Contractors who build power lines, huts and fences on steep ground need to move sacks, tools and posts where no vehicle can go. Our customer equips such crews and wants an electric multirotor cargo drone that carries the load on a rope under its centre. The crew hooks the cargo on and off by hand, on the ground.

The drone travels folded in a van. Two people unload it, open it without tools and fly from a small clearing. Batteries are changed by hand many times a day, and one person must be able to lift each one. The crews already have chargers for 51.8 V batteries, so that voltage is fixed.

It works outdoors all year, in rain, dust and sun. A single motor failure must not drop the cargo: the pilot needs time to land. Wear parts and damaged arms are replaced in the customer's own workshops.

The customer expects 300 a year. This is a middle-priced working machine: cost matters, but not ahead of safe lifting.

| Need | Target or limit |
|---|---|
| Slung cargo | 70 kg |
| Proof load at the hook | 3 times the cargo, 2,060 N, with the rope up to 30° from upright |
| Hover with full cargo, still air | 9 min |
| One motor lost, full cargo | Holds height long enough to land |
| Ready to fly, without cargo | 100 kg at most |
| Clearing taken by the turning rotors | 3.4 x 3.4 m at most |
| Folded, seen from above | 1.9 x 1.5 m at most |
| Each battery | 15 kg at most, 51.8 V |
| Electrical equipment | IP55 |
| Air temperature | -20 to 55 °C |

**Design reasoning**

**What the load asks of the rotors**

I allow 83 kg for the craft and 70 kg for the cargo. I size the lift for 163 kg, which leaves 10 kg for cables, rope and growth. That is 1,600 N in hover.

Four single rotors are simplest, but one dead motor brings the craft down. Eight rotors on eight arms survive that. At 1,300 mm diameter, though, their motors need a circle of at least 3.4 m, so the craft spans 4.7 m and misses the clearing. I choose four arms with two opposed rotors each. The motors stand at x ±855 and y ±845 mm, and the turning rotors cover about 3.03 m square. The price is that each lower rotor works in the upper one's wake.

With one motor out, the opposite arm idles one rotor and six share the weight. Torque rises from an estimated 13.5 N m to 13.5 x 8/6 = 18 N m. The motor gives 16 N m continuously and 23.8 N m at peak, so this is enough to land but not to fly on.

At 2,600 rpm against 1,970 in hover, thrust is (2,600/1,970)² = 1.74 times the weight. Each arm then lifts 400 x 1.74 = 696 N, which I use for the structure. It would take 6.4 kW from each motor, a little above the rated 6 kW peak. Direct drive saves a gearbox.

**Energy in two liftable packs**

Two packs of 44 Ah hold 2 x 51.8 x 44 = 4.56 kWh. A single pack of that size weighs 25 kg; each of these weighs 12.5 kg. Hover at an estimated 25.5 kW draws 492 A, or 246 A through each socket rated at 300 A. With the cells down to 3.3 V it is 276 A, too close for an estimate, and 321 A while six motors bring the craft down, so the socket's size also waits for the measured thrust.

The packs stand fore and aft of the centre in one moulded tub under the side beams. A wide and a narrow flute let each pack in one way round only. The sockets float 1.5 mm on rubber, so pointed guide pins can line them up before the contacts meet. One turn-bar holds both packs.

**Folding without loading the latch**

With only the blades folded, the motors still make the craft 1.85 m wide and 1.83 m long, so the arms must fold too. The hinges are at most 628 mm up, too low for an 815 mm arm to drop. An arm that folds upward turns on a level pin, and its latch must hold the whole lift moment: 696 N x 0.815 m = 567 N m. An upright pin carries that moment across the hinge instead, and I take that one.

The front arms fold rearward by 120° and the rear arms forward beneath them. The frame falls 12° toward the tail, which puts the front hinges 128 mm above the rear ones. The front arms slope down and the rear arms up by 5.5°, so the open motor heads come within about 30 mm of one level. Each hinge also leans 6°. A folded front head then lies 116 mm above its hinge instead of 36, and a rear head as far below its own, so they pass each other.

The lean puts 567 x sin 6° = 59 N m about the pin. A swing bolt 84 mm away presses with 1.25 kN, which gives 105 N m; at its lowest setting of 1.0 kN it still gives 84. An eccentric lever closes it past centre. A snap catch holds the lever, and a magnet and reed switch stop the craft from arming unless all four are shut.

Disc springs on the pin add drag, estimated at 23 N m, so an unlatched arm stays where it is put.

**Arms and frame**

The arm is a bought carbon-epoxy tube, 50 x 44 mm. At the socket's mouth the lever is 749 mm, and the stress is 521,000 x 25 / 122,800 = 106 MPa. Fork and tongue are milled from 7075, because their bores and stop faces must agree.

The frame is four 6061 box beams, 80 x 30 x 3 mm, on the tenons of milled corner blocks, bonded and screwed. A welded frame needs less machining, but heat softens 6061-T6 at the corners and pulls the hinge faces out of place. Two block shapes serve four corners, as each also fits turned over. The side beams work hardest: 557 N m at the tub's screw holes gives about 55 MPa.

**Hanging the cargo**

The rope's pull must not pass through the tub. A 12 mm plate of 7075 stands in the 35 mm between the packs and is screwed to both side beams. At 2,060 N each of its four M6 screws takes 515 N. A crossed link and a swivel hook rated for 500 kg let the rope swing both ways. The hook clears level ground by about 76 mm.

With the rope 30° fore or aft, the pull acts at the link's lower bolt, and just above its eye the plate leans fore or aft with about 1,030 x 354/283 = 1.29 kN. The tub's floor is only 3 mm of glass-filled nylon, so its slot stands 4 mm clear of the plate. A cradle of 2.5 mm 5052 sheet, bent round the tub from one side beam to the other, takes the push instead. Its floor is 80 mm wide and bears 1,290 x 0.343/4 = 111 N m, about 42 MPa at the slot. Each leg brings 645 x 0.242 = 156 N m to the tub's four screws on its side, which it shares, and pulls the end one with 0.54 kN. The cradle weighs 0.9 kg.

**Blades that fold**

A 230 g blade with its centre of mass about 0.27 m out pulls 0.23 x 0.27 x 272² = 4.6 kN. Hub and clamp plate hold its 10 mm shoulder screw from both sides. An O-ring adds friction to keep a folded blade still; whether it is enough in a moving van has to be tried.

**Power through a moving hinge**

Each controller has its own fuse and 16 mm² pair from copper bars on the nearer crossbeam. The cables pass 42 mm from the hinge pin, so a 120° fold takes 42 x 2.09 = 88 mm of them, and 49 x 2.09 = 103 mm of the outermost. They are gripped in the arm and slide through a smooth liner in the frame; loops under the bars give 120 mm. Signal cables to the rear arms run inside the side beams.

**Making 300 a year**

Beams are sawn and drilled in jigs, plates are laser-cut and joints are milled. Covers, posts, tub and electrical housings are moulded in ASA or nylon, with draft, even walls and their bosses in one piece. Formed sheet needs cheaper tools but has no bosses. Seventeen moulds for 300 craft is a heavy outlay.

Motors, controllers, packs, blades, tubes, hook and sealed electronics are bought.

**Assembly and service**

The frame is bonded and screwed first. The sling plate, posts and hinges follow, then the arms, bus bars, tub, cradle and skids. Electronics, nose and tail covers, propellers and packs come last. Motors are screwed to their half-clamps on the bench. An arm comes off after its leads, hinge pin and latch are undone.

**Check against the brief**

- **Cargo, 70 kg:** to be tested. At the motors' 6 kW peak, calculated thrust is about 1.67 times the 163 kg weight.
- **Proof load:** met straight down by calculation: 2,060 N against the hook's rated 4,905 N, and 515 N on each M6 screw, which even in soft A2-50 yields in shear only near 0.58 x 210 x 20.1 = 2,450 N. At 30° it is to be tested with the cradle that relieves the tub's floor.
- **Hover, 9 min:** to be tested. 85% of the energy at 25.5 kW gives 9.1 min. The ideal power over four discs is 17.7 kW, so this needs 70% efficiency overall. At 50% the draw is 35 kW, the time is under 7 min, and each socket carries 338 A, above its lasting 300 A. A thrust stand must settle it.
- **One motor lost:** to be tested. Each working controller draws about 95 A from the packs, and 95 x 51.8/46.2 = 107 A when the 14 cells are down to 3.3 V each. A 100 A fuse could open then, so each controller has one of 150 A, loaded to 107/150 = 71%. The 16 mm² leads, bundled in the arm, have still to be checked against it. At 50% efficiency the draw would be 107 x 35/25.5 = 147 A, too much for this fuse and for the controller's lasting 120 A, so both choices wait for the measured thrust.
- **Mass:** not shown yet. The estimate is 83 kg, or 93 kg with the whole allowance for cables, rope and growth, against 100 kg; the first craft must be weighed.
- **Clearing:** met, about 3.03 m square against 3.4 m.
- **Folded size:** met, about 1.7 x 1.3 m against 1.9 x 1.5 m.
- **Battery:** met, 12.5 kg against 15 kg, and 51.8 V.
- **Two people, no tools:** opening is met, as levers, arms and blades move by hand. Unloading is open: 83 kg is 41.5 kg each, or 29 kg with the packs out, and the model has only one carrying bar, at the front. A rear hold must be added, and the customer asked what the crew may lift.
- **IP55:** to be tested, above all the guarded bus bars. The bought electronics are sealed. Lacquer under a rain hood would not keep spray off the hub board, so it is potted in its upturned cover; the silicone is soft, as the board's resettable fuses swell to trip. The battery contacts stand in a tub that rain can enter, so each pack carries a ring of closed-cell rubber round its contacts, which its weight presses from 3 to 2 mm on the socket. A ring on the socket would hold a puddle round the pins while the pack is out. The crew still wipes a wet socket before the pack goes in. A pack set down on a flat floor stands on its ring and flattens it in time, so the ring is a wear part, to be checked often and replaced. The motors are a type that reaches IP55 with open vents, by potted windings and sealed bearings, since a closed one would lose the air behind its 16 N m; the lasting torque has to be proved hot.
- **Temperature:** to be tested, above all cold packs, hot motors and the potted hub board.
- **Sun:** the ASA covers suit it; the exposed nylon parts still need a UV-stabilised grade specified.
- **Price:** not costed. Bought parts, machining and moulds have to be priced at 300 a year, and the customer asked for a target.

Two limits remain for the crew. The arms are folded with the packs in: one front arm first, then the rear arm beneath it together with the other front arm, and the last rear arm at the end. With only the two front arms back and the packs out, the craft can tip on a slope, so a safe stand in that state is missed. The skids' rear feet must reach further back to prevent it. The slope to allow, the centre of mass in that state and a new lean for the rear legs have still to be worked out, within the folded limit. Hard landings still need a drop test.

The model that follows doesn't have the longer rear feet or the rear hold yet. They, the check of the controllers' leads and the thrust measurement hold up its release.

design.py (build123d, millimetres) builds the pieces and their assembly, and ends with product, the parts list, where each made piece names the folder of its shop programs. Its other words: bodies: what moves as one, the first standing still; joins: how the copies of a body hold; joints: a tree, each at 0 in the pose drawn; stops: copies that meet at the end of a range; followers: pushed along until they touch; cables: drawn only; order: each copy with the way it comes from, and how far; show: about six seconds of the product at work; limbs: a latch, tab or flap that bends as part of its piece; carries: the load of its use; yearly: how many are made in a year; spec: the ratings, loads, sizes and flows of such a product; drives: what moves each axis; tools: tool points with their payload; balances: it walks, flies, swims or balances. Part 1 of 4:

FILE: design.py
"""Heavy cargo multirotor: four folding arms, eight coaxial rotors, a sling hook under the centre.

The nose points to -y and the craft's left side to +x. Lists of four run front left, front right,
rear left, rear right; lists of eight give each arm's upper rotor, then its lower one.
"""
import functools
import math
from collections import namedtuple

from build123d import *


# ---------------------------------------------------------------- skeleton
FRAME_Z, FRAME_SLOPE = 564, 12                  # the frame falls toward the tail
STATION_X, STATION_Y, STATION_RISE = 225, 335, 64
ARM_BEARING, ARM_SLOPE, ARM_LENGTH = 39, 5.5, 815
FOLD, FOLD_SIDES = 120, (1, -1, -1, 1)          # a front arm folds rearward, then the rear arm forward under it
HINGE_LEAN, BLADE_STOW = 6, 84                  # the hinges lean so that the folding heads pass each other
ROTOR_BEARINGS = (-34, 25, -58, -65, 36, 33, 123, 30)
BLADE_LAGS = (-3, 2, 0, 5, 0, 0, 0, 0)
ROTOR_HANDS = (-1, 1, 1, -1, 1, -1, -1, 1)      # 1: anticlockwise from above

# ---------------------------------------------------------------- frame, in its own sloping axes
BEAM_W, BEAM_H, BEAM_WALL, BEAM_R = 30, 80, 3, 1
CROSS_Y, CROSS_HALF, SIDE_X, SIDE_HALF = 320, 128, 190, 242
TENON, TENON_PLAY, TENON_CHAMFER = 42, (0.3, 0.5), 1.5  # the epoxy line, across and up, and the chamfer clear the box section's tolerance and radii
TENON_W, TENON_H = BEAM_W / 2 - BEAM_WALL - TENON_PLAY[0], BEAM_H / 2 - BEAM_WALL - TENON_PLAY[1]
BLOCK_CHAMFER = BEAM_H / 2 - TENON_H + TENON_CHAMFER
PRONG_Z, PRONG_L = 22, 36                       # each tenon is slotted to two prongs, which take the screws
BLOCK_PLAN = [(CROSS_HALF - TENON, -CROSS_Y - TENON_W, 6), (146, -CROSS_Y - TENON_W, 12), (178, -357, 0), (230, -290, 0),
              (212, -276, 12), (SIDE_X + TENON_W, -254, 12), (SIDE_X + TENON_W, TENON - SIDE_HALF, 6), (SIDE_X - TENON_W, TENON - SIDE_HALF, 6),
              (SIDE_X - TENON_W, -274, 20), (152, TENON_W - CROSS_Y, 20), (CROSS_HALF - TENON, TENON_W - CROSS_Y, 6)]
CROSS_SCREWS, SIDE_SCREWS = (96, 118), (210, 232)
BEAM_SCREWS = [(x, -CROSS_Y) for x in CROSS_SCREWS] + [(SIDE_X, -y) for y in SIDE_SCREWS]
BLOCK_SCREW = (191, -264)
END_SCREW_X, END_SCREW_Z = 107, 28              # the nose deck and the tail cover
TUB_SCREWS, SLING_SCREWS, ACCESS_D = (-130, -45, 45, 130), (548, 580), 12
BEAM_GROMMET_Y, BEAM_CABLE_Z = 218, 8           # the signal cables run aft inside the side beams
RIVET_NUTS = {4: (6, 9, 10), 6: (9, 11, 15)}    # body, head and length
CABLE_BORE, LINER, GATE_FLAT = 34, (33.8, 28, 80), 0.5  # the arm's cables slide in a liner through fork and block
ARM_CABLE, SIGNAL_CABLE, FEED_CABLE, TAP_CABLE, CABLE_SQUEEZE = 8, 6, 12, 2.5, 0.4
GRIP_X, GRIP_T, GRIP_POWER = -11, 3, 7          # two rubber discs hold the signal cable amid the four power cables
LOOP_DROP = 125                                 # each arm's cables hang in a loop under the bus bars: it gives 120, and the fold takes 88
TIGHT = 0.02                                    # holes for dowels are reamed so much under size
DRAFT, PIN_DRAFT = 1, 0.6                       # degrees, on moulded walls, and on ribs, bosses and cored holes
BRUSHED = 0.3                                   # the burr is taken off the beams' sawn ends

# ---------------------------------------------------------------- arm hinge: x along the arm, the pin on +y
FORK_BACK, STOP_X, FORK_H, FORK_GAP = -40, -14, 78, 59
FORK_NEAR, FORK_EDGE, EAR_R = -36, 38.2, 17     # FORK_EDGE stops the folded arm
FORK_SCREW_Y, FORK_SCREW_Z, FORK_SINK, FORK_DOWEL_Z = 26, 21, 9, 27
PIN_Y, PIN_D, PIN_PLAY, PIN_TAIL, PIN_WASHER = 42, 12, 0.03, 15, (8.4, 21, 4)
PIN_HEAD, PIN_FLATS, PIN_STEP = (21, 4), 19, (16, 9)
BUSH_D, BUSH_L, BUSH_FLANGE, BUSH_PRESS = 14, 15, (20, 1), 0.04  # in a 14 H7 seat
# Disc springs, 7.1 free, press the knuckle on a phenolic ring with 5.4 kN, by a sleeve that slides in the upper ear.
# The drag is about 23 N m, or 28 N at the head; an unlatched arm's weight turns it with 9 N m
DRAG_DISC, DRAG_DISCS, DRAG_STACK_L = (25, 12.2, 1.5), (2, 2), 6.3
DRAG_RING, DRAG_SLEEVE_L = (20.4, 28, 1.5), 11
KNUCKLE_R, KNUCKLE_GAP, TONGUE_H = 14, 24, 56
SOCKET_R, SOCKET_END, BOND, CROSS_BOLT_X = 29, 66, 0.1, 42
BOLT_X, BOLT_Y, BOLT_D, BOLT_L, BOLT_SLOT, BOLT_SWING = -29, -42, 8, 90, 9.4, 30  # DIN 444 M8; it swings down, out of the tongue's lug
FORK_LUG, FORK_LUG_H, BOLT_PIN_L = -55, 38, 24
LUG_Y, LUG_ZS, LUG_END, LUG_FILLET = -54, (-9, 12), 14, 7.5
# Disc springs, 12.4 free, press with 1.25 kN as fitted: 105 N m about the pin, against 60 from full thrust. The latch is set by whole turns of the
# lever on its bolt, to between 1.0 and 1.45 kN, and locked by a set screw. The greased lever then takes 70 N from the palm
DISC, DISCS, STACK_L = (20, 8.2, 1), (8, 1), 9.4
CAM_R, CAM_THROW, PAST_CENTRE, LEVER_OPEN = 14, 4.5, 6, 95
LEVER_H, LEVER_L, LEVER_NECK, LEVER_T, LEVER_WEB, LEVER_SKEW = 20, 70, 22, 8, 11, 55
KEEPER_X, KEEPER_W, KEEPER_WALL, KEEPER_PLAY = 84, 18, 2.5, 0.3
KEEPER_SLIT, KEEPER_EAR, KEEPER_SCREW_Y = 2, (39, 4), 33
CATCH_T, CATCH_BARB, CATCH_ROOT, CATCH_LIFT = 1.8, 1.1, 12, 6  # the safety catch is bent aside by CATCH_LIFT degrees
REED, MAGNET, REED_LEAD_HOLE = (6, 18), (6, 3), 5  # they tell the flight controller that the lever is shut
TRUNNION_D = 14
TRUNNION_X = LUG_END + 2 * PIN_WASHER[2] + STACK_L + CAM_R + CAM_THROW * math.cos(math.radians(PAST_CENTRE))
TUBE_D, TUBE_WALL, TUBE_L = 50, 3, 860

# ---------------------------------------------------------------- motor head: the rotor's axis is z
SEAT_FROM, SEAT_TO, SEAT_R, SEAT_Z, SEAT_PAD, SPLIT = -46, 48, 29, 34, 24, 0.5
SEAT_TURN = 30                                  # the seats part aslant, so that a driver passes the motor
BRIDGE_X, BRIDGE_Z = 23, 22                     # a bridge under the motor joins the seat's two bands
EAR_Y, EAR_Z, CLAMP_XS, CLAMP_Y, KEY_X, KEY_L = 41, 8.5, (-35, 35), 35, -36, 10
BAND_XS, BAND_W = (-170, -118), 12              # the bands that carry the controllers
OUTLET_X, OUTLET = -86, (22, 26, 17)            # a rubber sleeve leads the cables from the tube into each controller
MOTOR_SCREWS = [(x, y) for x in (-15, 15) for y in (-15, 15)]
MOTOR_SCREW_Z = 29.5
MOTOR_R, MOTOR_H, MOTOR_BASE, STATOR_R, STATOR_Z = 62, 60, (48, 10), 57, (15, 51)
MOTOR_SHAFT, MOTOR_BEARING, MOTOR_BEARING_ZS = 15, (32, 9), (8, 40)  # 6002
ESC_FROM, ESC_TO, ESC_W, ESC_H, ESC_LUG = -205, -65, 56, 30, 8
ESC_SCREWS = [(x, y) for x in BAND_XS for y in (-18, 18)]
CAP_T, CAP_SCREW, LAMP_R, LAMP_FLANGE = 4.4, (16, 28), 22, (26, 3)

# ---------------------------------------------------------------- propeller
HUB_Z, HUB_T, HUB_R, HUB_BOSS, PLATE_T = SEAT_Z + MOTOR_H, 19, 21, (44, 38, 3), 4
HUB_SCREWS = [(x, y) for x in (-14, 14) for y in (-11, 11)]
PIVOT_R, PIVOT_D, ROOT_R, ROOT_T, ROOT_END, WASHER_T, BLADE_BUSH = 45, 10, 20, 14, 42, 0.8, 14
PIVOT_THREAD, PIVOT_SEAT = 13, 5                # an ISO 7379 shoulder screw, 10 x 25, whose shoulder sits in the hub
# An O-ring in the hub, squeezed by a fifth, presses each root between its washers, so a folded blade stays put
RING_BORE, RING_CORD, RING_GROOVE, ROOT_PLAY = 22, 2.5, (3, 1.6), 0.4
RING_R, BOSS_H = (RING_BORE + RING_CORD) / 2, ROOT_T + 2 * WASHER_T + ROOT_PLAY
PLATE_Z = HUB_Z + HUB_T + BOSS_H
BLADE_Z, BLADE_FOLD = PLATE_Z - WASHER_T - ROOT_T / 2, 99.5
BLADE_FIRST, BLADE_STEP = 29, 48
# leading edge, trailing edge, thickness, pitch in degrees
BLADE_ROWS = [(17, -17, 13, 0), (27, -36, 12, 11), (37, -60, 11, 18), (39, -63, 10, 17.5), (38, -60, 9, 15.5), (36, -54, 8, 13.5), (34, -48, 7.2, 12),
              (31, -43, 6.4, 10.5), (28, -38, 5.6, 9.5), (24, -34, 4.8, 8.5), (19, -30, 4, 8), (10, -27, 3, 7.5), (-15, -24, 1.6, 7)]
BLADE_CAMBER = 0.05

# ---------------------------------------------------------------- undercarriage
SKID_D, SKID_WALL, SKID_R, TRACK = 25, 2, 60, 250
SLEEVE_D, SLEEVE_L, SLEEVE_BORE = 34, 46, 24.4  # stretched over the tube
FLANGE_T, LEG_ROOT = 8, (160, 303)
FLANGE_PLAN = [(86, -335, 4), (163, -335, 8), (205, -281, 8), (205, -200, 4), (175, -200, 4), (175, -240, 10), (124, -305, 10), (86, -305, 4)]
LEG_LEANS, LEG_BEARINGS, KNEE = (23, 34), (25, 20), 480
LEG_SOCKET_D, LEG_SOCKET_WALL, LEG_SOCKET_L, LEG_SEAT, LEG_BOLT = 32, 4, 70, 20, 48
TOE_Y, HEEL_Y, ARCH_YS, ARCH_Z, REAR_TOE_Y = -478, -352, (-205, 148), 160, 290
CROSS_TUBE_Z, CROSS_TUBE_GAP, TEE_R, TEE_HALF, TEE_L, TEE_BOLT = 85, 13, 16, 26, 58, 42

# ---------------------------------------------------------------- battery bay and sling
SHEET, SHEET_R = 2.5, 2.5
TUB_Z, TUB_WALL, TUB_INSIDE, TUB_RS = 283, 3, (160, 194), (55, 35)  # half width and half length at the floor; radii in plan and at the floor
TUB_RIM = (203, 208, 90)                        # the flange under the side beams
FLUTE_X, FLUTE_CRESTS, FLUTE_FLARE = 138, (17, 11), 15  # flutes in the tub's sides guide the packs; the left one is the wider, so a pack goes in one way round only
PAD, PAD_X = (20, 100, 6), 108
PACK, PACK_Y, PACK_RS, PACK_PLAY = (300, 165, 300), 100, (25, 24, 8), 0.8
TUB_FLOOR = TUB_Z + TUB_WALL
PACK_Z = TUB_FLOOR + PAD[2]
PACK_SEAL = (3, 2)                              # width, and height under the pack's weight; it is 3 high when free
PLUG, PLUG_BOSS, PLUG_SCREWS = (120, 50, 24), (84, 32), [(x, y) for x in (-52, 52) for y in (-16, 16)]
# x, y, diameter, height and point of the power contacts, the signal contacts and the guide pins, which enter first
PLUG_PINS = [(x, 0, 8, 31, 1.5) for x in (-22, -8, 8, 22)] + [(x, 11, 2, 22, 0.5) for x in (-10, -6, -2, 2, 6, 10)] + [(x, 0, 6, 40, 2.5) for x in (-35, 35)]
MOUNT, MOUNT_HOLE, MOUNT_EYELET, PLUG_FLOAT = (13, 1.5), 9, (6, 12, 0.8), 1.5  # each socket floats on four rubber mounts
SLING_T, SLING_TOP, EYE_Z, EYE_R, SLING_PIN = 12, PACK_Z + PACK[2], 262, 20, 10
SLING_SLOT, TUB_SLOT = (50, SLING_T + 1), (50, SLING_T + 8)  # the cradle's floor stays the sling beam fore and aft, just above its eye; the tub's floor stands clear of it
CRADLE_X, CRADLE_HALF, CRADLE_Z = (170, 198), (40, 140), TUB_Z - 1 - SHEET  # its legs and its flanges' edges; half its width under the tub and along the beams
LINK_W, LINK_DROP, LINK_GAP, EYE_D = 30, 52, 13.6, 11.5  # loose
BATTERY_LATCH, LATCH_SHOULDER, LATCH_WASHER = (84, 28, 5), (8, 6), (8.2, 16, 0.5)
PLUNGER, PLUNGER_BALL, DETENT_R, DETENT_D = (8, 16), 4.5, 10, 3.5  # two balls hold the latch shut or open with 1.3 N m

# ---------------------------------------------------------------- bus bars, on each crossbeam's inner face
BAR_W, BAR_T, BAR_END, FEED_X, MINUS_XS, PLUS_XS = 20, 4, 8, 10, (28, 46), (70, 88)  # one column for each controller's lead
PLUS_Y, PLUS_Z, MINUS_Z, BOLT_FUSE = 11, 25, 13, (30, 12, 1)
MINUS_Y = PLUS_Y - BOLT_FUSE[0]
BOX_X, BOX_YS, BOX_Z, BOX_WALL, BOX_BASE, BOX_PLAY, COMB_T = 101, (-61, 37.5), 46, 2.5, 3, 0.3, 4  # inside the guard
HOLDER_SCREWS, GUARD_SCREWS = [(s * 79, y) for s in (1, -1) for y in (29, -34)], [(s * 58, y) for s in (1, -1) for y in (28, -41)]
NUT_POCKET, NUT_H, NUT_PROUD, NUT_POST = 9.96, 5.2, 0.2, (15.5, 9)  # ISO 4032 M6: each joint is clamped on its nut, metal to metal
LUG_T, LUG_L, LUG_D, TERMINAL_WASHER = 3, 30, 12, (14, 1.5)
FUSE, FUSE_X, TAP_X, TAP_Z, TAP_HOLE = (40, 12, 14), 36, 37, 36, 4.6

# ---------------------------------------------------------------- covers and posts
WALL, SEAM_Z, SEAM_GAP, SHELL_Z, FLANK_X, COVER_R = 2.5, 677, 0.5, 572, 206, 8
SEAM = [(64, 680), (96, 694), (194, SEAM_Z)]    # x and z: the cover's edge steps up on both sides of its brow
SEAM_TAB, FLANK_SCREW = (-414, -390, 661), (-402, 669)  # a tab of the cover laps over each flank of the shell
HOOD_FACETS = [((0, -549, 680), (64, -549, 680), (64, -545, 714)), ((0, -545, 714), (64, -545, 714), (64, -520, 729)),
               ((0, -520, 729), (64, -520, 729), (64, -325, 780)), ((0, -325, 780), (64, -325, 780), (64, -290, 780)),
               ((0, -298, 780), (64, -298, 780), (64, -274, 718)), ((64, -551, 680), (FLANK_X, -485, SEAM_Z), (204, -483, 706)),
               ((64, -548, 712), (204, -483, 704), (78, -515, 730)), ((78, -515, 730), (192, -470, 714), (90, -325, 780)),
               ((FLANK_X, -485, SEAM_Z), (FLANK_X, -300, SEAM_Z), (205.5, -300, 706)), ((192, -470, 714), (FLANK_X, -300, 712), (90, -325, 780))]
PANEL_FACETS = [((0, -554, 680), (58, -554, 680), (58, -549, 722)), ((0, -549, 722), (58, -549, 722), (58, -522, 736)),
                ((0, -522, 736), (58, -522, 736), (58, -328, 786)), ((0, -328, 786), (58, -328, 786), (58, -290, 786)),
                ((0, -306, 786), (58, -306, 786), (58, -289, 750)), ((60, -554, 680), (60, -549, 722), (76, -540, 680)),
                ((58, -522, 736), (72, -328, 786), (74, -522, 722)), ((130, -500, 680), (130, -300, 680), (128, -300, 740))]
SPACER_L, LEDGE_END = 55, -224                  # the ledge behind the cones lies parallel to the frame, on two spacers
LEDGE_Z = [FRAME_Z + (BEAM_H / 2 + SPACER_L + WALL) / math.cos(math.radians(FRAME_SLOPE)) - y * math.tan(math.radians(FRAME_SLOPE)) for y in (-300, LEDGE_END)]
LEDGE_FACETS = [((0, -300, LEDGE_Z[0]), (64, -300, LEDGE_Z[0]), (64, LEDGE_END, LEDGE_Z[1])), ((0, LEDGE_END + 4, SEAM_Z), (64, LEDGE_END + 4, SEAM_Z), (64, LEDGE_END, LEDGE_Z[1])),
                HOOD_FACETS[8], ((0, -335, SEAM_Z), (64, -335, SEAM_Z), (64, -305, 720))]
SHELL_FACETS = [((0, -549, 680), (62, -549, 680), (62, -543, 652)), ((62, -548, 680), (203, -483, 680), (200, -467, 592)),
                ((62, -538, 630), (200, -467, 592), (64, -508, SHELL_Z)), ((203, -483, 680), (203, -400, 680), (197, -400, SHELL_Z)),
                ((0, -400, SHELL_Z), (64, -400, SHELL_Z), (64, -450, SHELL_Z))]
RECESS_FACETS = [((0, -543, 654), (50, -543, 654), (50, -483, 636)), ((46, -483, 636), (56, -543, 654), (66, -503, SHELL_Z)),
                 ((0, -483, 636), (50, -483, 636), (50, -480, SHELL_Z))]
NOTCH_X, NOTCH_Y, NOTCH_Z, NOTCH_LEAN = 45, -444, 630, 3.5  # the camera bracket stands in it
SHELL_BACK, SHELL_SIDE, HINGE_WINDOW = -342, 128, [(-392, 700, 0), (-389, 596, 6), (-378, 582, 6), (-300, 580, 0), (-300, 700, 0)]
CONE_AT, CONE_TOP, ANTENNA = (164, -316), 768, (28, 50)
CONE_FLANK = [(19, CONE_TOP, 5), (25, 746, 30), (47, 712, 16), (49, 640, 0)]  # radius, height and rounding
CONE_BLEND, LEDGE_BLEND = 4, 3
VENT_AT, VENT = (186, -264), (8, 14, 2)
VENT_BARB, VENT_LEGS = 0.4, 8
TAIL_Z, TAIL_TOP, TAIL_WALL, TAIL_FLANGE = 44, 112, 3, (114, -37)
TAIL_BACK = CROSS_Y + BEAM_W / 2 + TAIL_WALL
TAIL_FACETS = [((0, TAIL_BACK, 66), (64, TAIL_BACK, 66), (64, 316, TAIL_TOP)), ((0, 282, TAIL_TOP), (64, 282, TAIL_TOP), (64, 316, TAIL_TOP)),
               ((0, TAIL_BACK, 0), (64, TAIL_BACK, 0), (64, TAIL_BACK, 66)), ((0, 250, TAIL_Z), (64, 250, TAIL_Z), (64, 264, 96)),
               ((0, 264, 96), (64, 264, 96), (64, 282, TAIL_TOP)), ((128, 260, TAIL_Z), (128, 330, TAIL_Z), (122, 330, 92)),
               ((122, 260, 92), (122, 330, 92), (96, 330, TAIL_TOP)), ((104, 250, TAIL_Z), (128, 274, TAIL_Z), (100, 264, 96))]
SIDE_COVER_Y, SIDE_COVER_SCREW, SIDE_COVER_H = -28, 80, 13
SIDE_COVER_FACETS = [((0, 0, SIDE_COVER_H), (50, 0, SIDE_COVER_H), (50, 20, SIDE_COVER_H)), ((0, 40, 0), (50, 40, 0), (50, 30, SIDE_COVER_H)),
                     ((0, -40, 0), (50, -40, 0), (50, -20, SIDE_COVER_H)), ((113, 0, 0), (113, 30, 0), (103, 0, SIDE_COVER_H)),
                     ((113, -12, 0), (90, -40, 0), (101, -6, SIDE_COVER_H))]
POST_HALF, POST_WALL, POST_R, POST_DRAFT, POST_DIMPLE = 21, 3, 5, 3, 13
# y, z and corner radius, front and rear: each post's two halves straddle a side beam
POST_OUTLINES = ([(-270, 162, 8), (-247, 106, 40), (-228, 68, 30), (-198, 46, 6), (-197, -20, 10), (-144, -20, 10), (-146, 44, 30), (-180, 114, 40), (-238, 175, 8)],
                 [(170, 242, 8), (150, 146, 80), (114, 56, 40), (89, 24, 20), (88, -20, 10), (194, -20, 10), (198, 50, 40), (214, 130, 80), (222, 236, 8)])
POST_BOLTS = ([(-182, 22), (-160, -4), (-202, 88)], [(106, -4), (178, 22), (174, 106)])
POST_HEADS = ((-244, 150), (196, 220))          # the carrying bar and the buffers
BAR_SLEEVE, BAR_WASHER = (6.4, 8), (6.4, 18, 1.6)  # the bar's screws are done up on sleeves, not on the plastic
CARRY_D, CARRY_L, BUFFER, BUFFER_WEB = 25, 2 * (SIDE_X - BEAM_W / 2 - POST_WALL), (30, 10), 3

# ---------------------------------------------------------------- electronics deck
DECK_Z, DECK_X, DECK_FRONT, DECK_CHAMFER, DECK_FLANGE = 592, 122, -471, (42, 21), 76
DECK_TOP = DECK_Z + SHEET
DECK_BACK = (-CROSS_Y - BEAM_W / 2 - SHEET - SHEET_R + (DECK_TOP + SHEET_R - FRAME_Z) * math.sin(math.radians(FRAME_SLOPE))) / math.cos(math.radians(FRAME_SLOPE))
Unit = namedtuple("Unit", "at size screws")
CONTROLLER = Unit((-66, -390), (96, 56, 30), [(x, y) for x in (-42, 42) for y in (-22, 22)])
RECEIVER = Unit((-30, -436), (42, 30, 16), [(-14, 0), (14, 0)])
RADIO = Unit((-84, -437), (54, 28, 20), [(-20, 0), (20, 0)])
RADAR = Unit((62, -402), (54, 54, 20), [(-20, 0), (20, 0)])
BOARD = Unit((60, -403), (108, 92, 1.6), [(x, y) for x in (-49, 49) for y in (-41, 41)])
STANDOFF, HUB_COVER_H, PLUG_ROW, PLUG_SIDE, PLUG_PITCH = 10, 18, 37, 47, 14.5
BOARD_Z = DECK_Z + STANDOFF
HEADERS = {2: (8.2, 7.1), 4: (8.5, 11.1), 6: (12.9, 9.9), 8: (12.6, 11.9)}  # sealed, latching JST JWPF headers, by their number of ways
PLUG_ROWS = {1: {"radar": 4, "packs": 4, "arm 2": 8, "arm 4": 8, "arm 3": 8, "arm 1": 8}, -1: {"data": 6, "upper": 6, "lower": 6, "radio": 4, "camera": 4, "ball": 4}}
# x, y, turn and ways; each latch faces the board's edge
BOARD_PLUGS = {"supply A": (-PLUG_SIDE, 18, 0, 2), "supply B": (-PLUG_SIDE, -12, 0, 2), "stop": (PLUG_SIDE, 18, 180, 4),
               **{name: ((k - 2.5) * PLUG_PITCH, s * PLUG_ROW, -s * 90, ways) for s, row in PLUG_ROWS.items() for k, (name, ways) in enumerate(row.items())}}
SHELL_SCREWS = [(s * x, y) for s in (-1, 1) for x, y in ((110, -352), (66, -463))]
GROMMETS, GROMMET_D = [(1, -456), (-7, -380), (-7, -356)], 15
BRACKET_X, BRACKET_YS, BRACKET_ZS, BRACKET_T = 40, (-502, -438), (486, 628), 3
BRACKET_RIBS, BRACKET_SCREWS = ((-13, 13), (560, 590)), [(x, z) for x in (-26, 26) for z in (606, 619)]
CAMERA, CAMERA_Z, CAMERA_SCREW_X = (124, 26, 34), 513, 26
BALL_AT, BALL_R, BALL_SCREW_X = (0, -462, 408), 36, 16

PITCH = {3: 0.5, 4: 0.7, 5: 0.8, 6: 1, 8: 1.25, 10: 1.5, 16: 1}
TAPPING_HOLE = 3.3
CLEAR = {3: 3.4, 4: 4.5, 5: 5.5, 6: 6.6, 8: 9, 10: 10.5}
UP, DOWN = (Align.CENTER, Align.CENTER, Align.MIN), (Align.CENTER, Align.CENTER, Align.MAX)
X, Y, Z = Vector(1, 0, 0), Vector(0, 1, 0), Vector(0, 0, 1)
FLIP, ABOUT = Rot(180, 0, 0), Rot(0, 0, 180)


# ================================================================ helpers
def sin(angle):
    return math.sin(math.radians(angle))


def cos(angle):
    return math.cos(math.radians(angle))


def point(place, *xyz):
    return (place * Pos(*xyz)).position


def way(place, direction):
    return point(place, *direction) - place.position


def facing(at, direction):
    """A place whose z axis has the given direction."""
    return Plane(origin=tuple(at), z_dir=tuple(direction)).location


def rounded_path(corners, closed):
    """Lines through (point, radius) corners, each rounded by its radius."""
    marks = []
    for k, (p, r) in enumerate(corners):
        if not r or not closed and k in (0, len(corners) - 1):
            marks.append([p])
            continue
        a, b = (corners[k - 1][0] - p).normalized(), (corners[(k + 1) % len(corners)][0] - p).normalized()
        half = a.get_angle(b) / 2
        marks.append([p + a * r * cos(half) / sin(half), p + (a + b).normalized() * (r / sin(half) - r), p + b * r * cos(half) / sin(half)])
    edges = []
    for k, mark in enumerate(marks):
        if len(mark) == 3:
            edges.append(Edge.make_three_point_arc(*mark))
        following = marks[(k + 1) % len(marks)][0]
        if (closed or k < len(marks) - 1) and (following - mark[-1]).length > 1e-6:
            edges.append(Edge.make_line(mark[-1], following))
    return Wire(edges)


def upward(wire):
    face = Face(wire)
    return face if face.normal_at().Z > 0 else -face


def outline(corners):
    """A face from (x, y, corner radius)."""
    return upward(rounded_path([(Vector(x, y), r) for x, y, r in corners], True))


def belt(circles):
    """The face inside a belt round (x, y, radius) circles, listed anticlockwise."""
    normals = [math.degrees(math.atan2(b[1] - a[1], b[0] - a[0]) - math.acos((a[2] - b[2]) / math.dist(a[:2], b[:2])))
               for a, b in zip(circles, circles[1:] + circles[:1])]
    on = lambda c, angle: Vector(c[0] + c[2] * cos(angle), c[1] + c[2] * sin(angle))
    edges = []
    for k, c in enumerate(circles):
        if c[2]:
            edges.append(Edge.make_three_point_arc(on(c, normals[k - 1]), on(c, normals[k - 1] + (normals[k] - normals[k - 1]) % 360 / 2), on(c, normals[k])))
        edges.append(Edge.make_line(on(c, normals[k]), on(circles[(k + 1) % len(circles)], normals[k])))
    return upward(Wire(edges))


def pad(face, plane, amount, mode=Mode.ADD):
    """Extrudes a flat face from a plane into the part that is being built."""
    extrude(plane * face, amount, dir=plane.z_dir, mode=mode)


def block(xs, ys, zs, mode=Mode.ADD):
    with Locations((min(xs), min(ys), min(zs))):
        Box(abs(xs[1] - xs[0]), abs(ys[1] - ys[0]), abs(zs[1] - zs[0]), align=Align.MIN, mode=mode)


def rod(at, along, d, length, mode=Mode.ADD):
    with Locations(facing(at, along)):
        Cylinder(d / 2, length, align=UP, mode=mode)


def turned(profile, mode=Mode.ADD):
    """Revolves an (r, z) profile about z."""
    revolve(Face(Wire.make_polygon([(r, 0, z) for r, z in profile])), Axis.Z, mode=mode)


def drafted(face, plane, amount, draft=DRAFT, radius=0):
    """A prism on a plane that narrows by its draft; radius rounds its far end."""
    with BuildPart() as part:
        extrude(plane * face, amount, dir=plane.z_dir, taper=draft)
        if radius:
            fillet(part.faces().sort_by(Axis(plane.origin, plane.z_dir))[-1].edges(), radius)
    return part.part


def boss(at, along, d, length, mode=Mode.ADD, draft=DRAFT, radius=0):
    """A moulded peg or well, d across at its far end, which the radius rounds."""
    profile = outline([(0, 0, 0), (d / 2 + length * math.tan(math.radians(draft)), 0, 0), (d / 2, length, radius), (0, length, 0)])
    place = facing(at, along)
    revolve(place * (Plane.XZ * profile), Axis(place.position, way(place, Z)), mode=mode)


def roots(part, plane):
    """The circles in which bosses stand on a wall."""
    return [e for e in part.edges().filter_by(GeomType.CIRCLE) if e.is_closed and abs(plane.to_local_coords(e.arc_center).Z) < 0.01]


def notches(part):
    """The edges in which two faces meet in a sharp inside corner."""
    normals = {}
    for face in part.faces():
        for edge in face.edges():
            normals.setdefault(edge, []).append(face.normal_at(edge @ 0.5))
    return [e for e, n in normals.items() if n[0].get_angle(n[-1]) > 25 and part.solid().is_inside(e @ 0.5 + (n[0] - n[-1]) * 0.05)]


def panel(xs, ys, r):
    return outline([(x, y, r) for x, y in ((xs[0], ys[0]), (xs[1], ys[0]), (xs[1], ys[1]), (xs[0], ys[1]))])


def mirrored(half):
    """The corners of an outline from those on its +x side."""
    return half + [(-x, y, r) for x, y, r in reversed(half)]


Bore = namedtuple("Bore", "at along d depth kind", defaults=["plain"])  # kind: plain, sunk (countersunk 1 deep), ream, tap (through) or blind tap


def drill(bores):
    """Cuts holes; a blind tapped one is drilled three pitches past its thread."""
    cutters = []
    for b in bores:
        at, along = Vector(b.at), Vector(b.along).normalized()
        cutters.append(Solid.make_cylinder(b.d / 2, b.depth + 1, Plane(at - along, z_dir=along)))
        if b.kind == "blind tap":
            cutters[-1] = cutters[-1].fuse(Solid.make_cylinder((b.d - PITCH[b.d]) / 2, b.depth + 3 * PITCH[b.d], Plane(at, z_dir=along)))
        if b.kind == "sunk":
            cutters[-1] = cutters[-1].fuse(Solid.make_cone(b.d / 2 + 1, b.d / 2 - 1, 2, Plane(at, z_dir=along)))
    add(cutters, mode=Mode.SUBTRACT)


def threads(bores):
    return [{"male": False, "d": b.d, "pitch": PITCH[b.d], "from": list(Vector(b.at)), "to": list(Vector(b.at) + Vector(b.along).normalized() * b.depth)}
            for b in bores if "tap" in b.kind]


def faceted(facets, inside, wall=0.0):
    """A solid symmetric in x, bounded by planes through three points each; wall moves them inward."""
    solid = Solid.make_box(700, 700, 700, Plane(Vector(inside) - Vector(350, 350, 350)))
    for facet in facets:
        a, b, c = map(Vector, facet)
        normal = (b - a).cross(c - a).normalized()
        normal *= 1 if normal.dot(a - Vector(inside)) > 0 else -1
        for s in (1, -1) if abs(normal.X) > 1e-6 else (1,):
            n = Vector(s * normal.X, normal.Y, normal.Z)
            solid = solid.split(Plane(Vector(s * a.X, a.Y, a.Z) - n * wall, z_dir=n), Keep.BOTTOM)
    return solid


def softened(facets, inside, r, wall=0.0):
    """A faceted solid with every edge rounded by r; with a wall, the room inside it."""
    with BuildPart() as part:
        add(faceted(facets, inside, r))
        offset(amount=r - wall)
    return part.part


def folded_flange(edge, out, length, angle, wall):
    """Bends a flange up from a sheet's edge (its middle, on the underside). wall: the flat beyond the bend, x along the edge."""
    along = out.cross(Z)
    axis = Axis(edge + Z * (SHEET + SHEET_R), along)
    end = Face(Wire.make_polygon([edge + along * u * length / 2 + Z * v * SHEET for u, v in ((-1, 0), (1, 0), (1, 1), (-1, 1))]))
    revolve(end, axis, angle)
    inward = Z * cos(angle) - out * sin(angle)
    pad(wall, Plane(axis.position - inward * (SHEET + SHEET_R), x_dir=along, z_dir=inward), SHEET)


# ================================================================ places
CORNERS = [(1, -1), (-1, -1), (1, 1), (-1, 1)]
FRAME = Pos(0, 0, FRAME_Z) * Rot(-FRAME_SLOPE, 0, 0)
ARMS = [Pos(sx * STATION_X, sy * STATION_Y, FRAME_Z - sy * STATION_RISE) * Rot(0, 0, sy * (90 - sx * (90 - ARM_BEARING))) * Rot(0, -sy * ARM_SLOPE, 0) for sx, sy in CORNERS]
ROOTS = [arm * Rot(sx * HINGE_LEAN, 0, 0) for arm, (sx, _) in zip(ARMS, CORNERS)]
HINGES = [root if side > 0 else root * FLIP for root, side in zip(ROOTS, FOLD_SIDES)]
LATCHES = [root * Pos(0, side * BOLT_Y, 0) * Rot(90, 0, 0) for root, side in zip(ROOTS, FOLD_SIDES)]  # x along the bolt, y up
HEADS = [arm * Pos(ARM_LENGTH, 0, 0) * turn for arm in ARMS for turn in (Location(), FLIP)]
ROTOR_TURNS = [(-1) ** k * (bearing - CORNERS[k // 2][1] * (90 - CORNERS[k // 2][0] * (90 - ARM_BEARING))) for k, bearing in enumerate(ROTOR_BEARINGS)]
ROTORS = [head * Rot(0, 0, turn) for head, turn in zip(HEADS, ROTOR_TURNS)]
PIVOTS = [rotor * Rot(0, 0, 180 * j) * Pos(PIVOT_R, 0, BLADE_Z) * Rot(0, 0, j * lag) for rotor, lag in zip(ROTORS, BLADE_LAGS) for j in (0, 1)]
FORK_FACE = FRAME.inverse() * ROOTS[0] * Pos(FORK_BACK, 0, 0)


def leg(corner):
    """A leg socket's place: z runs down the leg from the flange."""
    (sx, sy), k = CORNERS[corner], corner // 2
    down = way(FRAME, (sx * sin(LEG_LEANS[k]) * sin(LEG_BEARINGS[k]), sy * sin(LEG_LEANS[k]) * cos(LEG_BEARINGS[k]), -cos(LEG_LEANS[k])))
    under = way(FRAME, -Z)
    return Plane(point(FRAME, sx * LEG_ROOT[0], sy * LEG_ROOT[1], -BEAM_H / 2 - FLANGE_T), x_dir=under - down * under.dot(down), z_dir=down).location


LEGS = [leg(k) for k in range(4)]


def skid_corners(side):
    front, rear, z = LEGS[side < 0], LEGS[2 + (side < 0)], SLEEVE_D / 2
    heel = point(rear, 0, 0, (z - rear.position.Z) / way(rear, Z).Z)
    return [point(front, 0, 0, LEG_SEAT), point(front, 0, 0, KNEE),
            *(Vector(side * TRACK, y, h) for y, h in ((TOE_Y, z), (HEEL_Y, z), (ARCH_YS[0], ARCH_Z), (ARCH_YS[1], ARCH_Z), (REAR_TOE_Y, z))),
            heel, point(rear, 0, 0, LEG_SEAT)]


def skid_path(side):
    return rounded_path([(p, SKID_R) for p in skid_corners(side)], False)


def tee(corner):
    """A tee clamp's place: x along the cross tube, y along the skid."""
    sx, sy = CORNERS[corner]
    low, high = (skid_corners(sx)[k] for k in ((3, 4) if sy < 0 else (6, 5)))
    return Plane(low + (high - low) * (CROSS_TUBE_Z - low.Z) / (high.Z - low.Z), x_dir=-sx * X, z_dir=X.cross(high - low) * -sy).location


def sleeve(corner):
    sx, sy = CORNERS[corner]
    foot = skid_path(sx).edges().filter_by(GeomType.LINE).sort_by(Axis.Z)[:2].sort_by(Axis.Y)[sy > 0]
    return facing(foot.center() - (foot % 0) * SLEEVE_L / 2, foot % 0)


TEES = [tee(k) for k in range(4)]


# ================================================================ frame
def block_bores(side):
    square = [Bore((side * x, y, s * TENON_H), -s * Z, 5, TENON_H - PRONG_Z, "tap") for x, y in BEAM_SCREWS for s in (1, -1)]
    square += [Bore((side * BLOCK_SCREW[0], BLOCK_SCREW[1], s * BEAM_H / 2), -s * Z, 5, 17, "blind tap") for s in (1, -1)]
    ends = [Bore((side * END_SCREW_X, -CROSS_Y - TENON_W, s * END_SCREW_Z), Y, 5, 2 * TENON_W, "tap") for s in (1, -1)]
    seat = fork_face(side)
    face = [Bore(point(seat.location, sx * FORK_SCREW_Y, sy * FORK_SCREW_Z, 0), -seat.z_dir, 8, 16, "blind tap") for sx, sy in CORNERS]
    face += [Bore(point(seat.location, 0, s * FORK_DOWEL_Z, 0), -seat.z_dir, 6 - TIGHT, 12, "ream") for s in (1, -1)]
    return square, ends, face


def block_plan(side):
    return outline([(side * x, y, r) for x, y, r in BLOCK_PLAN])


def fork_face(side):
    """The slanted face that takes the fork: z outward, x across the fork."""
    flip = lambda v: Vector(side * v.X, v.Y, v.Z)
    return Plane(flip(FORK_FACE.position), x_dir=flip(way(FORK_FACE, side * Y)), z_dir=flip(way(FORK_FACE, X)))


def block_cable_way(side):
    return Bore(fork_face(side).origin, -fork_face(side).z_dir, CABLE_BORE, 56)


def corner_block(side):
    """Joins two beams by its tenons and carries a hinge fork; turned over, it serves at the rear."""
    with BuildPart() as part:
        pad(block_plan(side), Plane.XY.offset(-BEAM_H / 2), BEAM_H)
        chamfer(part.edges().filter_by(Plane.XY), BLOCK_CHAMFER)
        for s in (1, -1):
            block((0, side * CROSS_HALF), (-400, 0), (s * TENON_H, s * BEAM_H), Mode.SUBTRACT)
            block((0, side * 300), (-SIDE_HALF, 0), (s * TENON_H, s * BEAM_H), Mode.SUBTRACT)
        block((0, side * (CROSS_HALF - TENON + PRONG_L)), (-400, 0), (-PRONG_Z, PRONG_Z), Mode.SUBTRACT)
        block((0, side * 300), (TENON - SIDE_HALF - PRONG_L, 0), (-PRONG_Z, PRONG_Z), Mode.SUBTRACT)
        split(bisect_by=fork_face(side), keep=Keep.BOTTOM)
        drill([block_cable_way(side)])
        drill(sum(block_bores(side), []))
    return part.part


def make_corner_block_left():
    return corner_block(1)


def make_corner_block_right():
    return corner_block(-1)


def box_beam(plane, half, bores):
    with BuildPart() as part:
        with BuildSketch(plane):
            RectangleRounded(BEAM_W, BEAM_H, BEAM_R)
            Rectangle(BEAM_W - 2 * BEAM_WALL, BEAM_H - 2 * BEAM_WALL, mode=Mode.SUBTRACT)
        extrude(amount=half, both=True)
        chamfer(part.edges().filter_by(plane), BRUSHED)
        drill(bores)
    return part.part


CROSSBEAM_BORES = ([Bore((sx * x, 0, s * BEAM_H / 2), -s * Z, CLEAR[5], BEAM_WALL + 1) for x in CROSS_SCREWS for sx, s in CORNERS]
                   + [Bore((sx * END_SCREW_X, -BEAM_W / 2, s * END_SCREW_Z), Y, CLEAR[5], BEAM_WALL + 1) for sx, s in CORNERS]
                   + [Bore((x, BEAM_W / 2, z), -Y, TAPPING_HOLE, BEAM_WALL + 1) for x, z in HOLDER_SCREWS])


def side_beam_bores(side):
    """The sling beam's screws go in through the outer wall, under the side cover."""
    across = lambda s, y, z, d: Bore((s * side * BEAM_W / 2, y, z), -s * side * X, d, BEAM_WALL + 1)
    bores = [Bore((0, sy * y, s * BEAM_H / 2), -s * Z, CLEAR[5], BEAM_WALL + 1) for y in SIDE_SCREWS for sy, s in CORNERS]
    bores += [across(s, *tuple(point(FRAME.inverse(), 0, 0, z))[1:], d) for z in SLING_SCREWS for s, d in ((1, ACCESS_D), (-1, CLEAR[6]))]
    bores += [across(s, y, z, CLEAR[5]) for bolts in POST_BOLTS for y, z in bolts if z < BEAM_H / 2 for s in (1, -1)]
    bores += [across(1, SIDE_COVER_Y + s * SIDE_COVER_SCREW, 0, TAPPING_HOLE) for s in (1, -1)] + [across(-1, s * BEAM_GROMMET_Y, BEAM_CABLE_Z, GROMMET_D) for s in (1, -1)]
    return bores + [Bore((0, y, -BEAM_H / 2), Z, RIVET_NUTS[6][0], BEAM_WALL + 1, "sunk") for y in TUB_SCREWS]


def make_crossbeam():
    return box_beam(Plane.YZ, CROSS_HALF, CROSSBEAM_BORES)


def make_side_beam_left():
    return box_beam(Plane.XZ, SIDE_HALF, side_beam_bores(1))


def make_side_beam_right():
    return box_beam(Plane.XZ, SIDE_HALF, side_beam_bores(-1))


GRIP_HOLES = [(sx * GRIP_POWER, sy * GRIP_POWER, ARM_CABLE - CABLE_SQUEEZE) for sx, sy in CORNERS] + [(0, 0, SIGNAL_CABLE - CABLE_SQUEEZE)]


def make_cable_grip():
    """Rubber disc in a tongue's cable way; the arm's cables are threaded through it before their lugs are crimped on."""
    with BuildPart() as part:
        Cylinder((CABLE_BORE + CABLE_SQUEEZE) / 2, GRIP_T, align=UP)
        drill([Bore((x, y, 0), Z, d, GRIP_T) for x, y, d in GRIP_HOLES])
    return part.part


def make_cable_liner():
    """Keeps the sliding cables off the metal; its wall thins toward both rounded mouths, and a flat keeps the gate off the bore."""
    outside, bore, length = LINER
    slope = length / 2 * math.tan(math.radians(PIN_DRAFT))
    with BuildPart() as part:
        turned([(bore / 2 + slope, 0), (outside / 2 - slope, 0), (outside / 2, length / 2), (outside / 2 - slope, length), (bore / 2 + slope, length), (bore / 2, length / 2)])
        fillet([e for e in part.edges().filter_by(GeomType.CIRCLE) if abs(e.radius - bore / 2 - slope) < 0.01], 1.5)
        flat = outside / 2 - GATE_FLAT
        pad(outline([(flat - slope, 0, 0), (outside, 0, 0), (outside, length, 0), (flat - slope, length, 0), (flat, length / 2, 0)]), Plane.XZ.offset(-outside / 2), outside, Mode.SUBTRACT)
    return part.part


# ================================================================ arm hinge
FORK_PIN = Bore((0, PIN_Y, FORK_H / 2), -Z, PIN_STEP[0], FORK_H, "ream")
FORK_BOLT_PIN = Bore((BOLT_X, FORK_LUG, 0), Y, 8 - TIGHT, BOLT_PIN_L + 1, "ream")
FORK_DOWELS = [Bore((FORK_BACK, 0, s * FORK_DOWEL_Z), X, 6.03, 11, "ream") for s in (1, -1)]
FORK_SCREWS, FORK_SINKS = ([Bore((STOP_X, sy * FORK_SCREW_Y, sz * FORK_SCREW_Z), -X, d, depth) for sy, sz in CORNERS] for d, depth in ((CLEAR[8], STOP_X - FORK_BACK), (14, FORK_SINK)))
FORK_CABLE_WAY = Bore((STOP_X, 0, 0), -X, CABLE_BORE, STOP_X - FORK_BACK)
FORK_EAR = [(FORK_BACK, FORK_NEAR, 0), (STOP_X, FORK_NEAR, 0), (0, PIN_Y, EAR_R), (FORK_BACK, FORK_EDGE, 0)]
FORK_SLOT_END = ((STOP_X - BOLT_X) * sin(BOLT_SWING) + 4) / cos(BOLT_SWING) - BOLT_SLOT / 2  # the slot's end stops the swung bolt
FORK_SLOT = [(BOLT_Y, s * FORK_SLOT_END, BOLT_SLOT / 2) for s in (-1, 1)]


def make_hinge_fork():
    with BuildPart() as part:
        pad(belt(FORK_EAR), Plane.XY.offset(-FORK_H / 2), FORK_H)
        block((FORK_BACK, STOP_X), (FORK_LUG, FORK_NEAR), (-FORK_LUG_H / 2, FORK_LUG_H / 2))
        block((STOP_X, 50), (-100, 100), (-FORK_GAP / 2, FORK_GAP / 2), Mode.SUBTRACT)
        block((FORK_BACK, 50), (FORK_EDGE, 100), (-FORK_GAP / 2, FORK_GAP / 2), Mode.SUBTRACT)
        pad(belt(FORK_SLOT), Plane.YZ.offset(FORK_BACK), STOP_X - FORK_BACK, Mode.SUBTRACT)
        drill([FORK_CABLE_WAY, *FORK_SCREWS, *FORK_SINKS])
        drill([FORK_PIN, FORK_BOLT_PIN, *FORK_DOWELS])
    return part.part


TONGUE_BORES = [Bore((0, PIN_Y, TONGUE_H / 2), -Z, BUSH_D, TONGUE_H, "ream"), Bore((CROSS_BOLT_X, 0, TONGUE_H / 2), -Z, CLEAR[6], TONGUE_H)]
TONGUE_MOUTH, TONGUE_SLOT_END, KNUCKLE_ROOT = 2, 4 - BOLT_SLOT / 2, SOCKET_R + 1


def socket_section():
    with BuildSketch() as section:
        Circle(SOCKET_R)
        Rectangle(4 * SOCKET_R, TONGUE_H, mode=Mode.INTERSECT)
    return section.sketch.face()


def tongue_section(hand):
    """Across the arm: latch lug, socket and knuckle."""
    with BuildSketch() as section:
        add(socket_section())
        add(panel((LUG_Y, 0), [hand * z for z in LUG_ZS], 3))
        fillet([v for v in section.vertices() if -SOCKET_R < v.X < -SOCKET_R / 2], LUG_FILLET)
        add(panel((0, PIN_Y + KNUCKLE_R), (-TONGUE_H / 2, TONGUE_H / 2), 0))
        add(panel((KNUCKLE_ROOT, 2 * PIN_Y), (-KNUCKLE_GAP / 2, KNUCKLE_GAP / 2), LUG_FILLET), mode=Mode.SUBTRACT)
    return section.sketch.face()


def hinge_tongue(hand):
    """Socket for the arm tube, with the knuckle on one side and the latch lug on the other; the lug's slot opens downward on the craft."""
    with BuildPart() as part:
        pad(tongue_section(hand), Plane.YZ.offset(STOP_X), LUG_END - STOP_X)
        pad(socket_section(), Plane.YZ.offset(LUG_END), SOCKET_END - LUG_END)
        fillet(part.edges().filter_by(Axis.Z).group_by(Axis.Y)[-1].group_by(Axis.X)[0], KNUCKLE_R)
        pad(belt([(BOLT_Y, hand * z, BOLT_SLOT / 2) for z in (TONGUE_SLOT_END, -SOCKET_R)]), Plane.YZ.offset(STOP_X), LUG_END - STOP_X, Mode.SUBTRACT)
        drill([Bore((SOCKET_END, 0, 0), -X, TUBE_D + BOND, SOCKET_END), Bore((STOP_X, 0, 0), X, CABLE_BORE, -STOP_X), *TONGUE_BORES])
        with Locations(facing((STOP_X, 0, 0), X)):
            Cone(CABLE_BORE / 2 + TONGUE_MOUTH, CABLE_BORE / 2, TONGUE_MOUTH, align=UP, mode=Mode.SUBTRACT)
    return part.part


def make_hinge_tongue_left():
    """For the arms that fold to their own left."""
    return hinge_tongue(1)


def make_hinge_tongue_right():
    return hinge_tongue(-1)


DRAG_Z = -TONGUE_H / 2 - BUSH_FLANGE[1]
PIN_GRIP = FORK_H / 2 - DRAG_Z + DRAG_SLEEVE_L + DRAG_STACK_L
PIN_RELIEF, PIN_UNDERCUT, TRUNNION_PLAY = (6.2, 2), 0.3, 0.06


def make_hinge_pin():
    """Held by its hexagon while the nut is done up tight on the shoulder, which sets the length of the drag springs."""
    r, step, (head, high), grip, (neck, relief) = (PIN_D - PIN_PLAY) / 2, (PIN_STEP[0] - PIN_PLAY) / 2, PIN_HEAD, PIN_GRIP, PIN_RELIEF
    under = lambda radius, z: [(radius - PIN_UNDERCUT, z), (radius - PIN_UNDERCUT, z - relief), (radius, z - relief)]
    with BuildPart() as part:
        turned([(0, high), (head / 2 - 0.5, high), (head / 2, high - 0.5), (head / 2, 0), *under(step, 0), (step, -PIN_STEP[1]), *under(r, -PIN_STEP[1]),
                (r, 0.8 - grip), (r - 0.8, -grip), (neck / 2, -grip), (neck / 2, -grip - relief), (4, -grip - relief),
                (4, 1 - grip - PIN_TAIL), (3, -grip - PIN_TAIL), (0, -grip - PIN_TAIL)])
        with BuildSketch():
            Circle(head)
            RegularPolygon(PIN_FLATS / 2, 6, major_radius=False, mode=Mode.SUBTRACT)
        extrude(amount=high, mode=Mode.SUBTRACT)
    return part.part


def make_drag_sleeve():
    with BuildPart() as part:
        Cylinder((PIN_STEP[0] - PIN_PLAY) / 2, DRAG_SLEEVE_L, align=UP)
        chamfer(part.edges().filter_by(GeomType.CIRCLE), 0.3)
        Hole(PIN_D / 2)
    return part.part


def make_drag_ring():
    return ring(*DRAG_RING)


LEVER_BORE = Bore((0, 0, LEVER_H / 2), -Z, TRUNNION_D, LEVER_H, "ream")
MAGNET_BORE = Bore((KEEPER_X - TRUNNION_X, LEVER_T / 2, 0), -Y, MAGNET[0] + BOND, MAGNET[1] + 0.2)
LEVER_FLOORS = ((-LEVER_SKEW, LEVER_WEB), (LEVER_OPEN - 90, BOLT_D / 2))  # the slot's floor and the land: direction, and distance from the bore

def lever_plan():
    cam, r = (-CAM_THROW * cos(PAST_CENTRE), -CAM_THROW * sin(PAST_CENTRE), CAM_R), LEVER_T / 2
    neck, tip = ((x, 0, r) for x in (LEVER_NECK, LEVER_L))
    with BuildSketch() as plan:
        add(belt([cam, neck]))
        add(belt([neck, tip]))
        fillet([v for v in plan.vertices() if abs(v.X - LEVER_NECK) < r and abs(abs(v.Y) - r) < 0.001], LEVER_T)
    return plan.sketch.face()


def make_latch_lever():
    """Eccentric lever about z; its slot's floor clears the bolt's end, and a land at the floor's edge is the open stop."""
    with BuildPart() as part:
        pad(lever_plan(), Plane.XY.offset(-LEVER_H / 2), LEVER_H)
        for angle, reach in LEVER_FLOORS:
            pad(Rot(0, 0, angle) * panel((-30, reach), (-30, 60), 0), Plane.XY.offset(-BOLT_SLOT / 2), BOLT_SLOT, Mode.SUBTRACT)
        drill([LEVER_BORE, MAGNET_BORE])
    return part.part


CATCH_Y, CATCH_Z = BOLT_Y - LEVER_H / 2 - KEEPER_PLAY, -LEVER_T / 2 - KEEPER_PLAY
REED_Z = (LEVER_T + REED[0]) / 2 + KEEPER_WALL
KEEPER_BORE = Bore((0, KEEPER_SCREW_Y, KEEPER_EAR[1]), -Z, CLEAR[4], 2 * KEEPER_EAR[1])
REED_BORE = Bore((-KEEPER_W / 2, BOLT_Y, REED_Z), X, REED[0] + BOND, KEEPER_W)


def keeper_section():
    (ear, thick), stop, back, top = KEEPER_EAR, LEVER_T / 2, CATCH_Y - CATCH_T, CATCH_ROOT + KEEPER_WALL
    barb = CATCH_Y + KEEPER_PLAY + CATCH_BARB
    with BuildSketch() as section:
        Circle(TUBE_D / 2 + KEEPER_WALL)
        add(panel((0, ear), (-thick, thick), 1))
        add(outline([(y, z, r) for y, z, r in (
            (0, stop, 0), (0, stop + 3, 0), (BOLT_Y + 5.5, stop + 3, 1), (BOLT_Y + 5.5, top, 4), (back, top, 2.5), (back, CATCH_Z - 3, 2), (back - 2.5, CATCH_Z - 7, 0.5),
            (back - 1, CATCH_Z - 8, 0.5), (barb, CATCH_Z - 1, 0), (barb, CATCH_Z, 0), (CATCH_Y, CATCH_Z, 0), (CATCH_Y, CATCH_ROOT, 1), (BOLT_Y - 5.5, CATCH_ROOT, 1), (BOLT_Y - 5.5, stop, 2))]))
        Circle(TUBE_D / 2, mode=Mode.SUBTRACT)
        add(panel((0, 2 * ear), (-KEEPER_SLIT / 2, KEEPER_SLIT / 2), 0), mode=Mode.SUBTRACT)
    return section.sketch.face()


def keeper_moulding():
    with BuildPart() as part:
        pad(keeper_section(), Plane.YZ, KEEPER_W / 2)
        draft(part.faces() - part.faces().filter_by(Plane.YZ), Plane.YZ, PIN_DRAFT)
        boss((KEEPER_W / 2, BOLT_Y, REED_Z), -X, REED[0] - 0.6, KEEPER_W / 2, Mode.SUBTRACT)
        mirror(about=Plane.YZ)
    return part.part


def make_lever_keeper():
    """A slit collar on the tube: its ledge stops the shut lever and holds the reed switch, and its safety catch snaps under the lever."""
    with BuildPart() as part:
        add(keeper_moulding())
        drill([KEEPER_BORE, REED_BORE])
    return part.part


TRUNNION_BORES = [Bore((-TRUNNION_D / 2, 0, 0), X, 8, TRUNNION_D, "tap"), Bore((0, 0, LEVER_H / 2), -Z, 5, LEVER_H / 2 - 3, "tap")]


def make_latch_trunnion():
    r, h = (TRUNNION_D - TRUNNION_PLAY) / 2, LEVER_H / 2
    with BuildPart() as part:
        turned([(0, -h), (r - 0.5, -h), (r, 0.5 - h), (r, h - 0.5), (r - 0.5, h), (0, h)])
        drill(TRUNNION_BORES)
    return part.part


def make_swing_bolt():
    with BuildPart() as part:
        Cylinder(9, 9)
        rod((0, 0, 0), X, BOLT_D, BOLT_L)
        Hole(4.05)
    return part.part


def disc_springs(disc, discs, length, on_eyes):
    (outside, bore, t), (count, nested) = disc, discs
    step = length / count
    cone = step - nested * t
    with BuildPart() as part:
        for k in range(count):
            rim, eye = (k * step + cone * ((j + on_eyes) % 2) for j in (k, k + 1))
            turned([(bore / 2, eye), (outside / 2, rim), (outside / 2, rim + nested * t), (bore / 2, eye + nested * t)])
        for r in (bore / 2, outside / 2 - 0.5):
            turned([(r, t), (r + 0.5, t), (r + 0.5, length - t), (r, length - t)])
    return part.part


REED_LEAD_X = (SOCKET_END + KEEPER_X - KEEPER_W / 2) / 2
SEAT_NORMAL = way(Rot(SEAT_TURN, 0, 0), Z)


def arm_tube(side):
    """Holes drilled at assembly; those near the root lean with the hinge."""
    lean = Rot(side * HINGE_LEAN, 0, 0)
    with BuildPart() as part:
        rod((0, 0, 0), X, TUBE_D, TUBE_L)
        drill([Bore((0, 0, 0), X, TUBE_D - 2 * TUBE_WALL, TUBE_L)])
        drill([Bore(point(lean, CROSS_BOLT_X, 0, TUBE_D / 2), way(lean, -Z), CLEAR[6], TUBE_D),
               Bore(point(lean, REED_LEAD_X, -side * TUBE_D / 2, 0), way(lean, side * Y), REED_LEAD_HOLE, 2 * TUBE_WALL),
               Bore(X * (ARM_LENGTH + KEY_X) + SEAT_NORMAL * TUBE_D / 2, -SEAT_NORMAL, 6.1, TUBE_D), Bore((ARM_LENGTH + OUTLET_X, 0, TUBE_D / 2), -Z, OUTLET[1], TUBE_D)])
    return part.part


def make_hinge_bush():
    bore, seat, (flange, t) = PIN_D / 2 + 0.01, (BUSH_D + BUSH_PRESS) / 2, BUSH_FLANGE
    with BuildPart() as part:
        turned([(bore, t), (flange / 2, t), (flange / 2, 0), (seat, 0), (seat, t - BUSH_L), (bore, t - BUSH_L)])
    return part.part


# ================================================================ motor head
def seat_section(turn):
    """Half a clamp: ring, pad and ears, parted at an angle."""
    with BuildSketch() as section:
        Circle(SEAT_R)
        Rectangle(2 * EAR_Y, 2 * EAR_Z, rotation=turn)
        RectangleRounded(2 * SEAT_PAD, 2 * SEAT_Z, 2)
        if turn:
            tip = point(Rot(0, 0, turn), EAR_Y, EAR_Z, 0)
            add(outline([(0, 0, 0), (tip.X, tip.Y, 0), (SEAT_PAD, SEAT_Z, 0), (0, SEAT_Z, 0)]))
        Circle(TUBE_D / 2, mode=Mode.SUBTRACT)
        split(bisect_by=Plane((0, 0, 0), z_dir=way(Rot(0, 0, turn), Y)).offset(SPLIT))
    return section.sketch.face()


def clamp_bores(turn, x, depth, kind):
    """Each half has a clearance hole in one ear, and a thread for the other half's screw in the other."""
    at = Rot(turn, 0, 0)
    return [Bore(point(at, x, -CLAMP_Y, EAR_Z), way(at, -Z), CLEAR[5], EAR_Z - SPLIT), Bore(point(at, x, CLAMP_Y, SPLIT), way(at, Z), 5, depth, kind)]


SEAT_CLAMP_BORES = [b for x in CLAMP_XS for b in clamp_bores(SEAT_TURN, x, 9, "blind tap")]
SEAT_MOTOR_BORES = [Bore((x, y, MOTOR_SCREW_Z), Z, CLEAR[6], SEAT_Z - MOTOR_SCREW_Z) for x, y in MOTOR_SCREWS]
SEAT_SINKS = [Bore((x, y, BRIDGE_Z), Z, 11, MOTOR_SCREW_Z - BRIDGE_Z) for x, y in MOTOR_SCREWS]
SEAT_KEY_BORE = Bore(X * KEY_X + SEAT_NORMAL * TUBE_D / 2, SEAT_NORMAL, 6 - TIGHT, KEY_L - TUBE_WALL + 0.5, "ream")
SEAT_END_BORES = [Bore((SEAT_TO, s * CAP_SCREW[0], CAP_SCREW[1]), -X, 3, 8, "blind tap") for s in (1, -1)]
BAND_BORES = clamp_bores(0, 0, EAR_Z - SPLIT, "tap") + [Bore((0, y, SEAT_Z), -Z, 4, 10, "blind tap") for _, y in ESC_SCREWS[:2]]


def make_motor_seat():
    """Two of these, one turned over, clamp the tube by two bands; each carries a motor."""
    with BuildPart() as part:
        pad(seat_section(SEAT_TURN), Plane.YZ.offset(SEAT_FROM), SEAT_TO - SEAT_FROM)
        block((-BRIDGE_X, BRIDGE_X), (-EAR_Y - 5, EAR_Y + 5), (-SEAT_Z, BRIDGE_Z), Mode.SUBTRACT)
        drill(SEAT_SINKS)
        drill([*SEAT_CLAMP_BORES, *SEAT_MOTOR_BORES, *SEAT_END_BORES, SEAT_KEY_BORE])
    return part.part
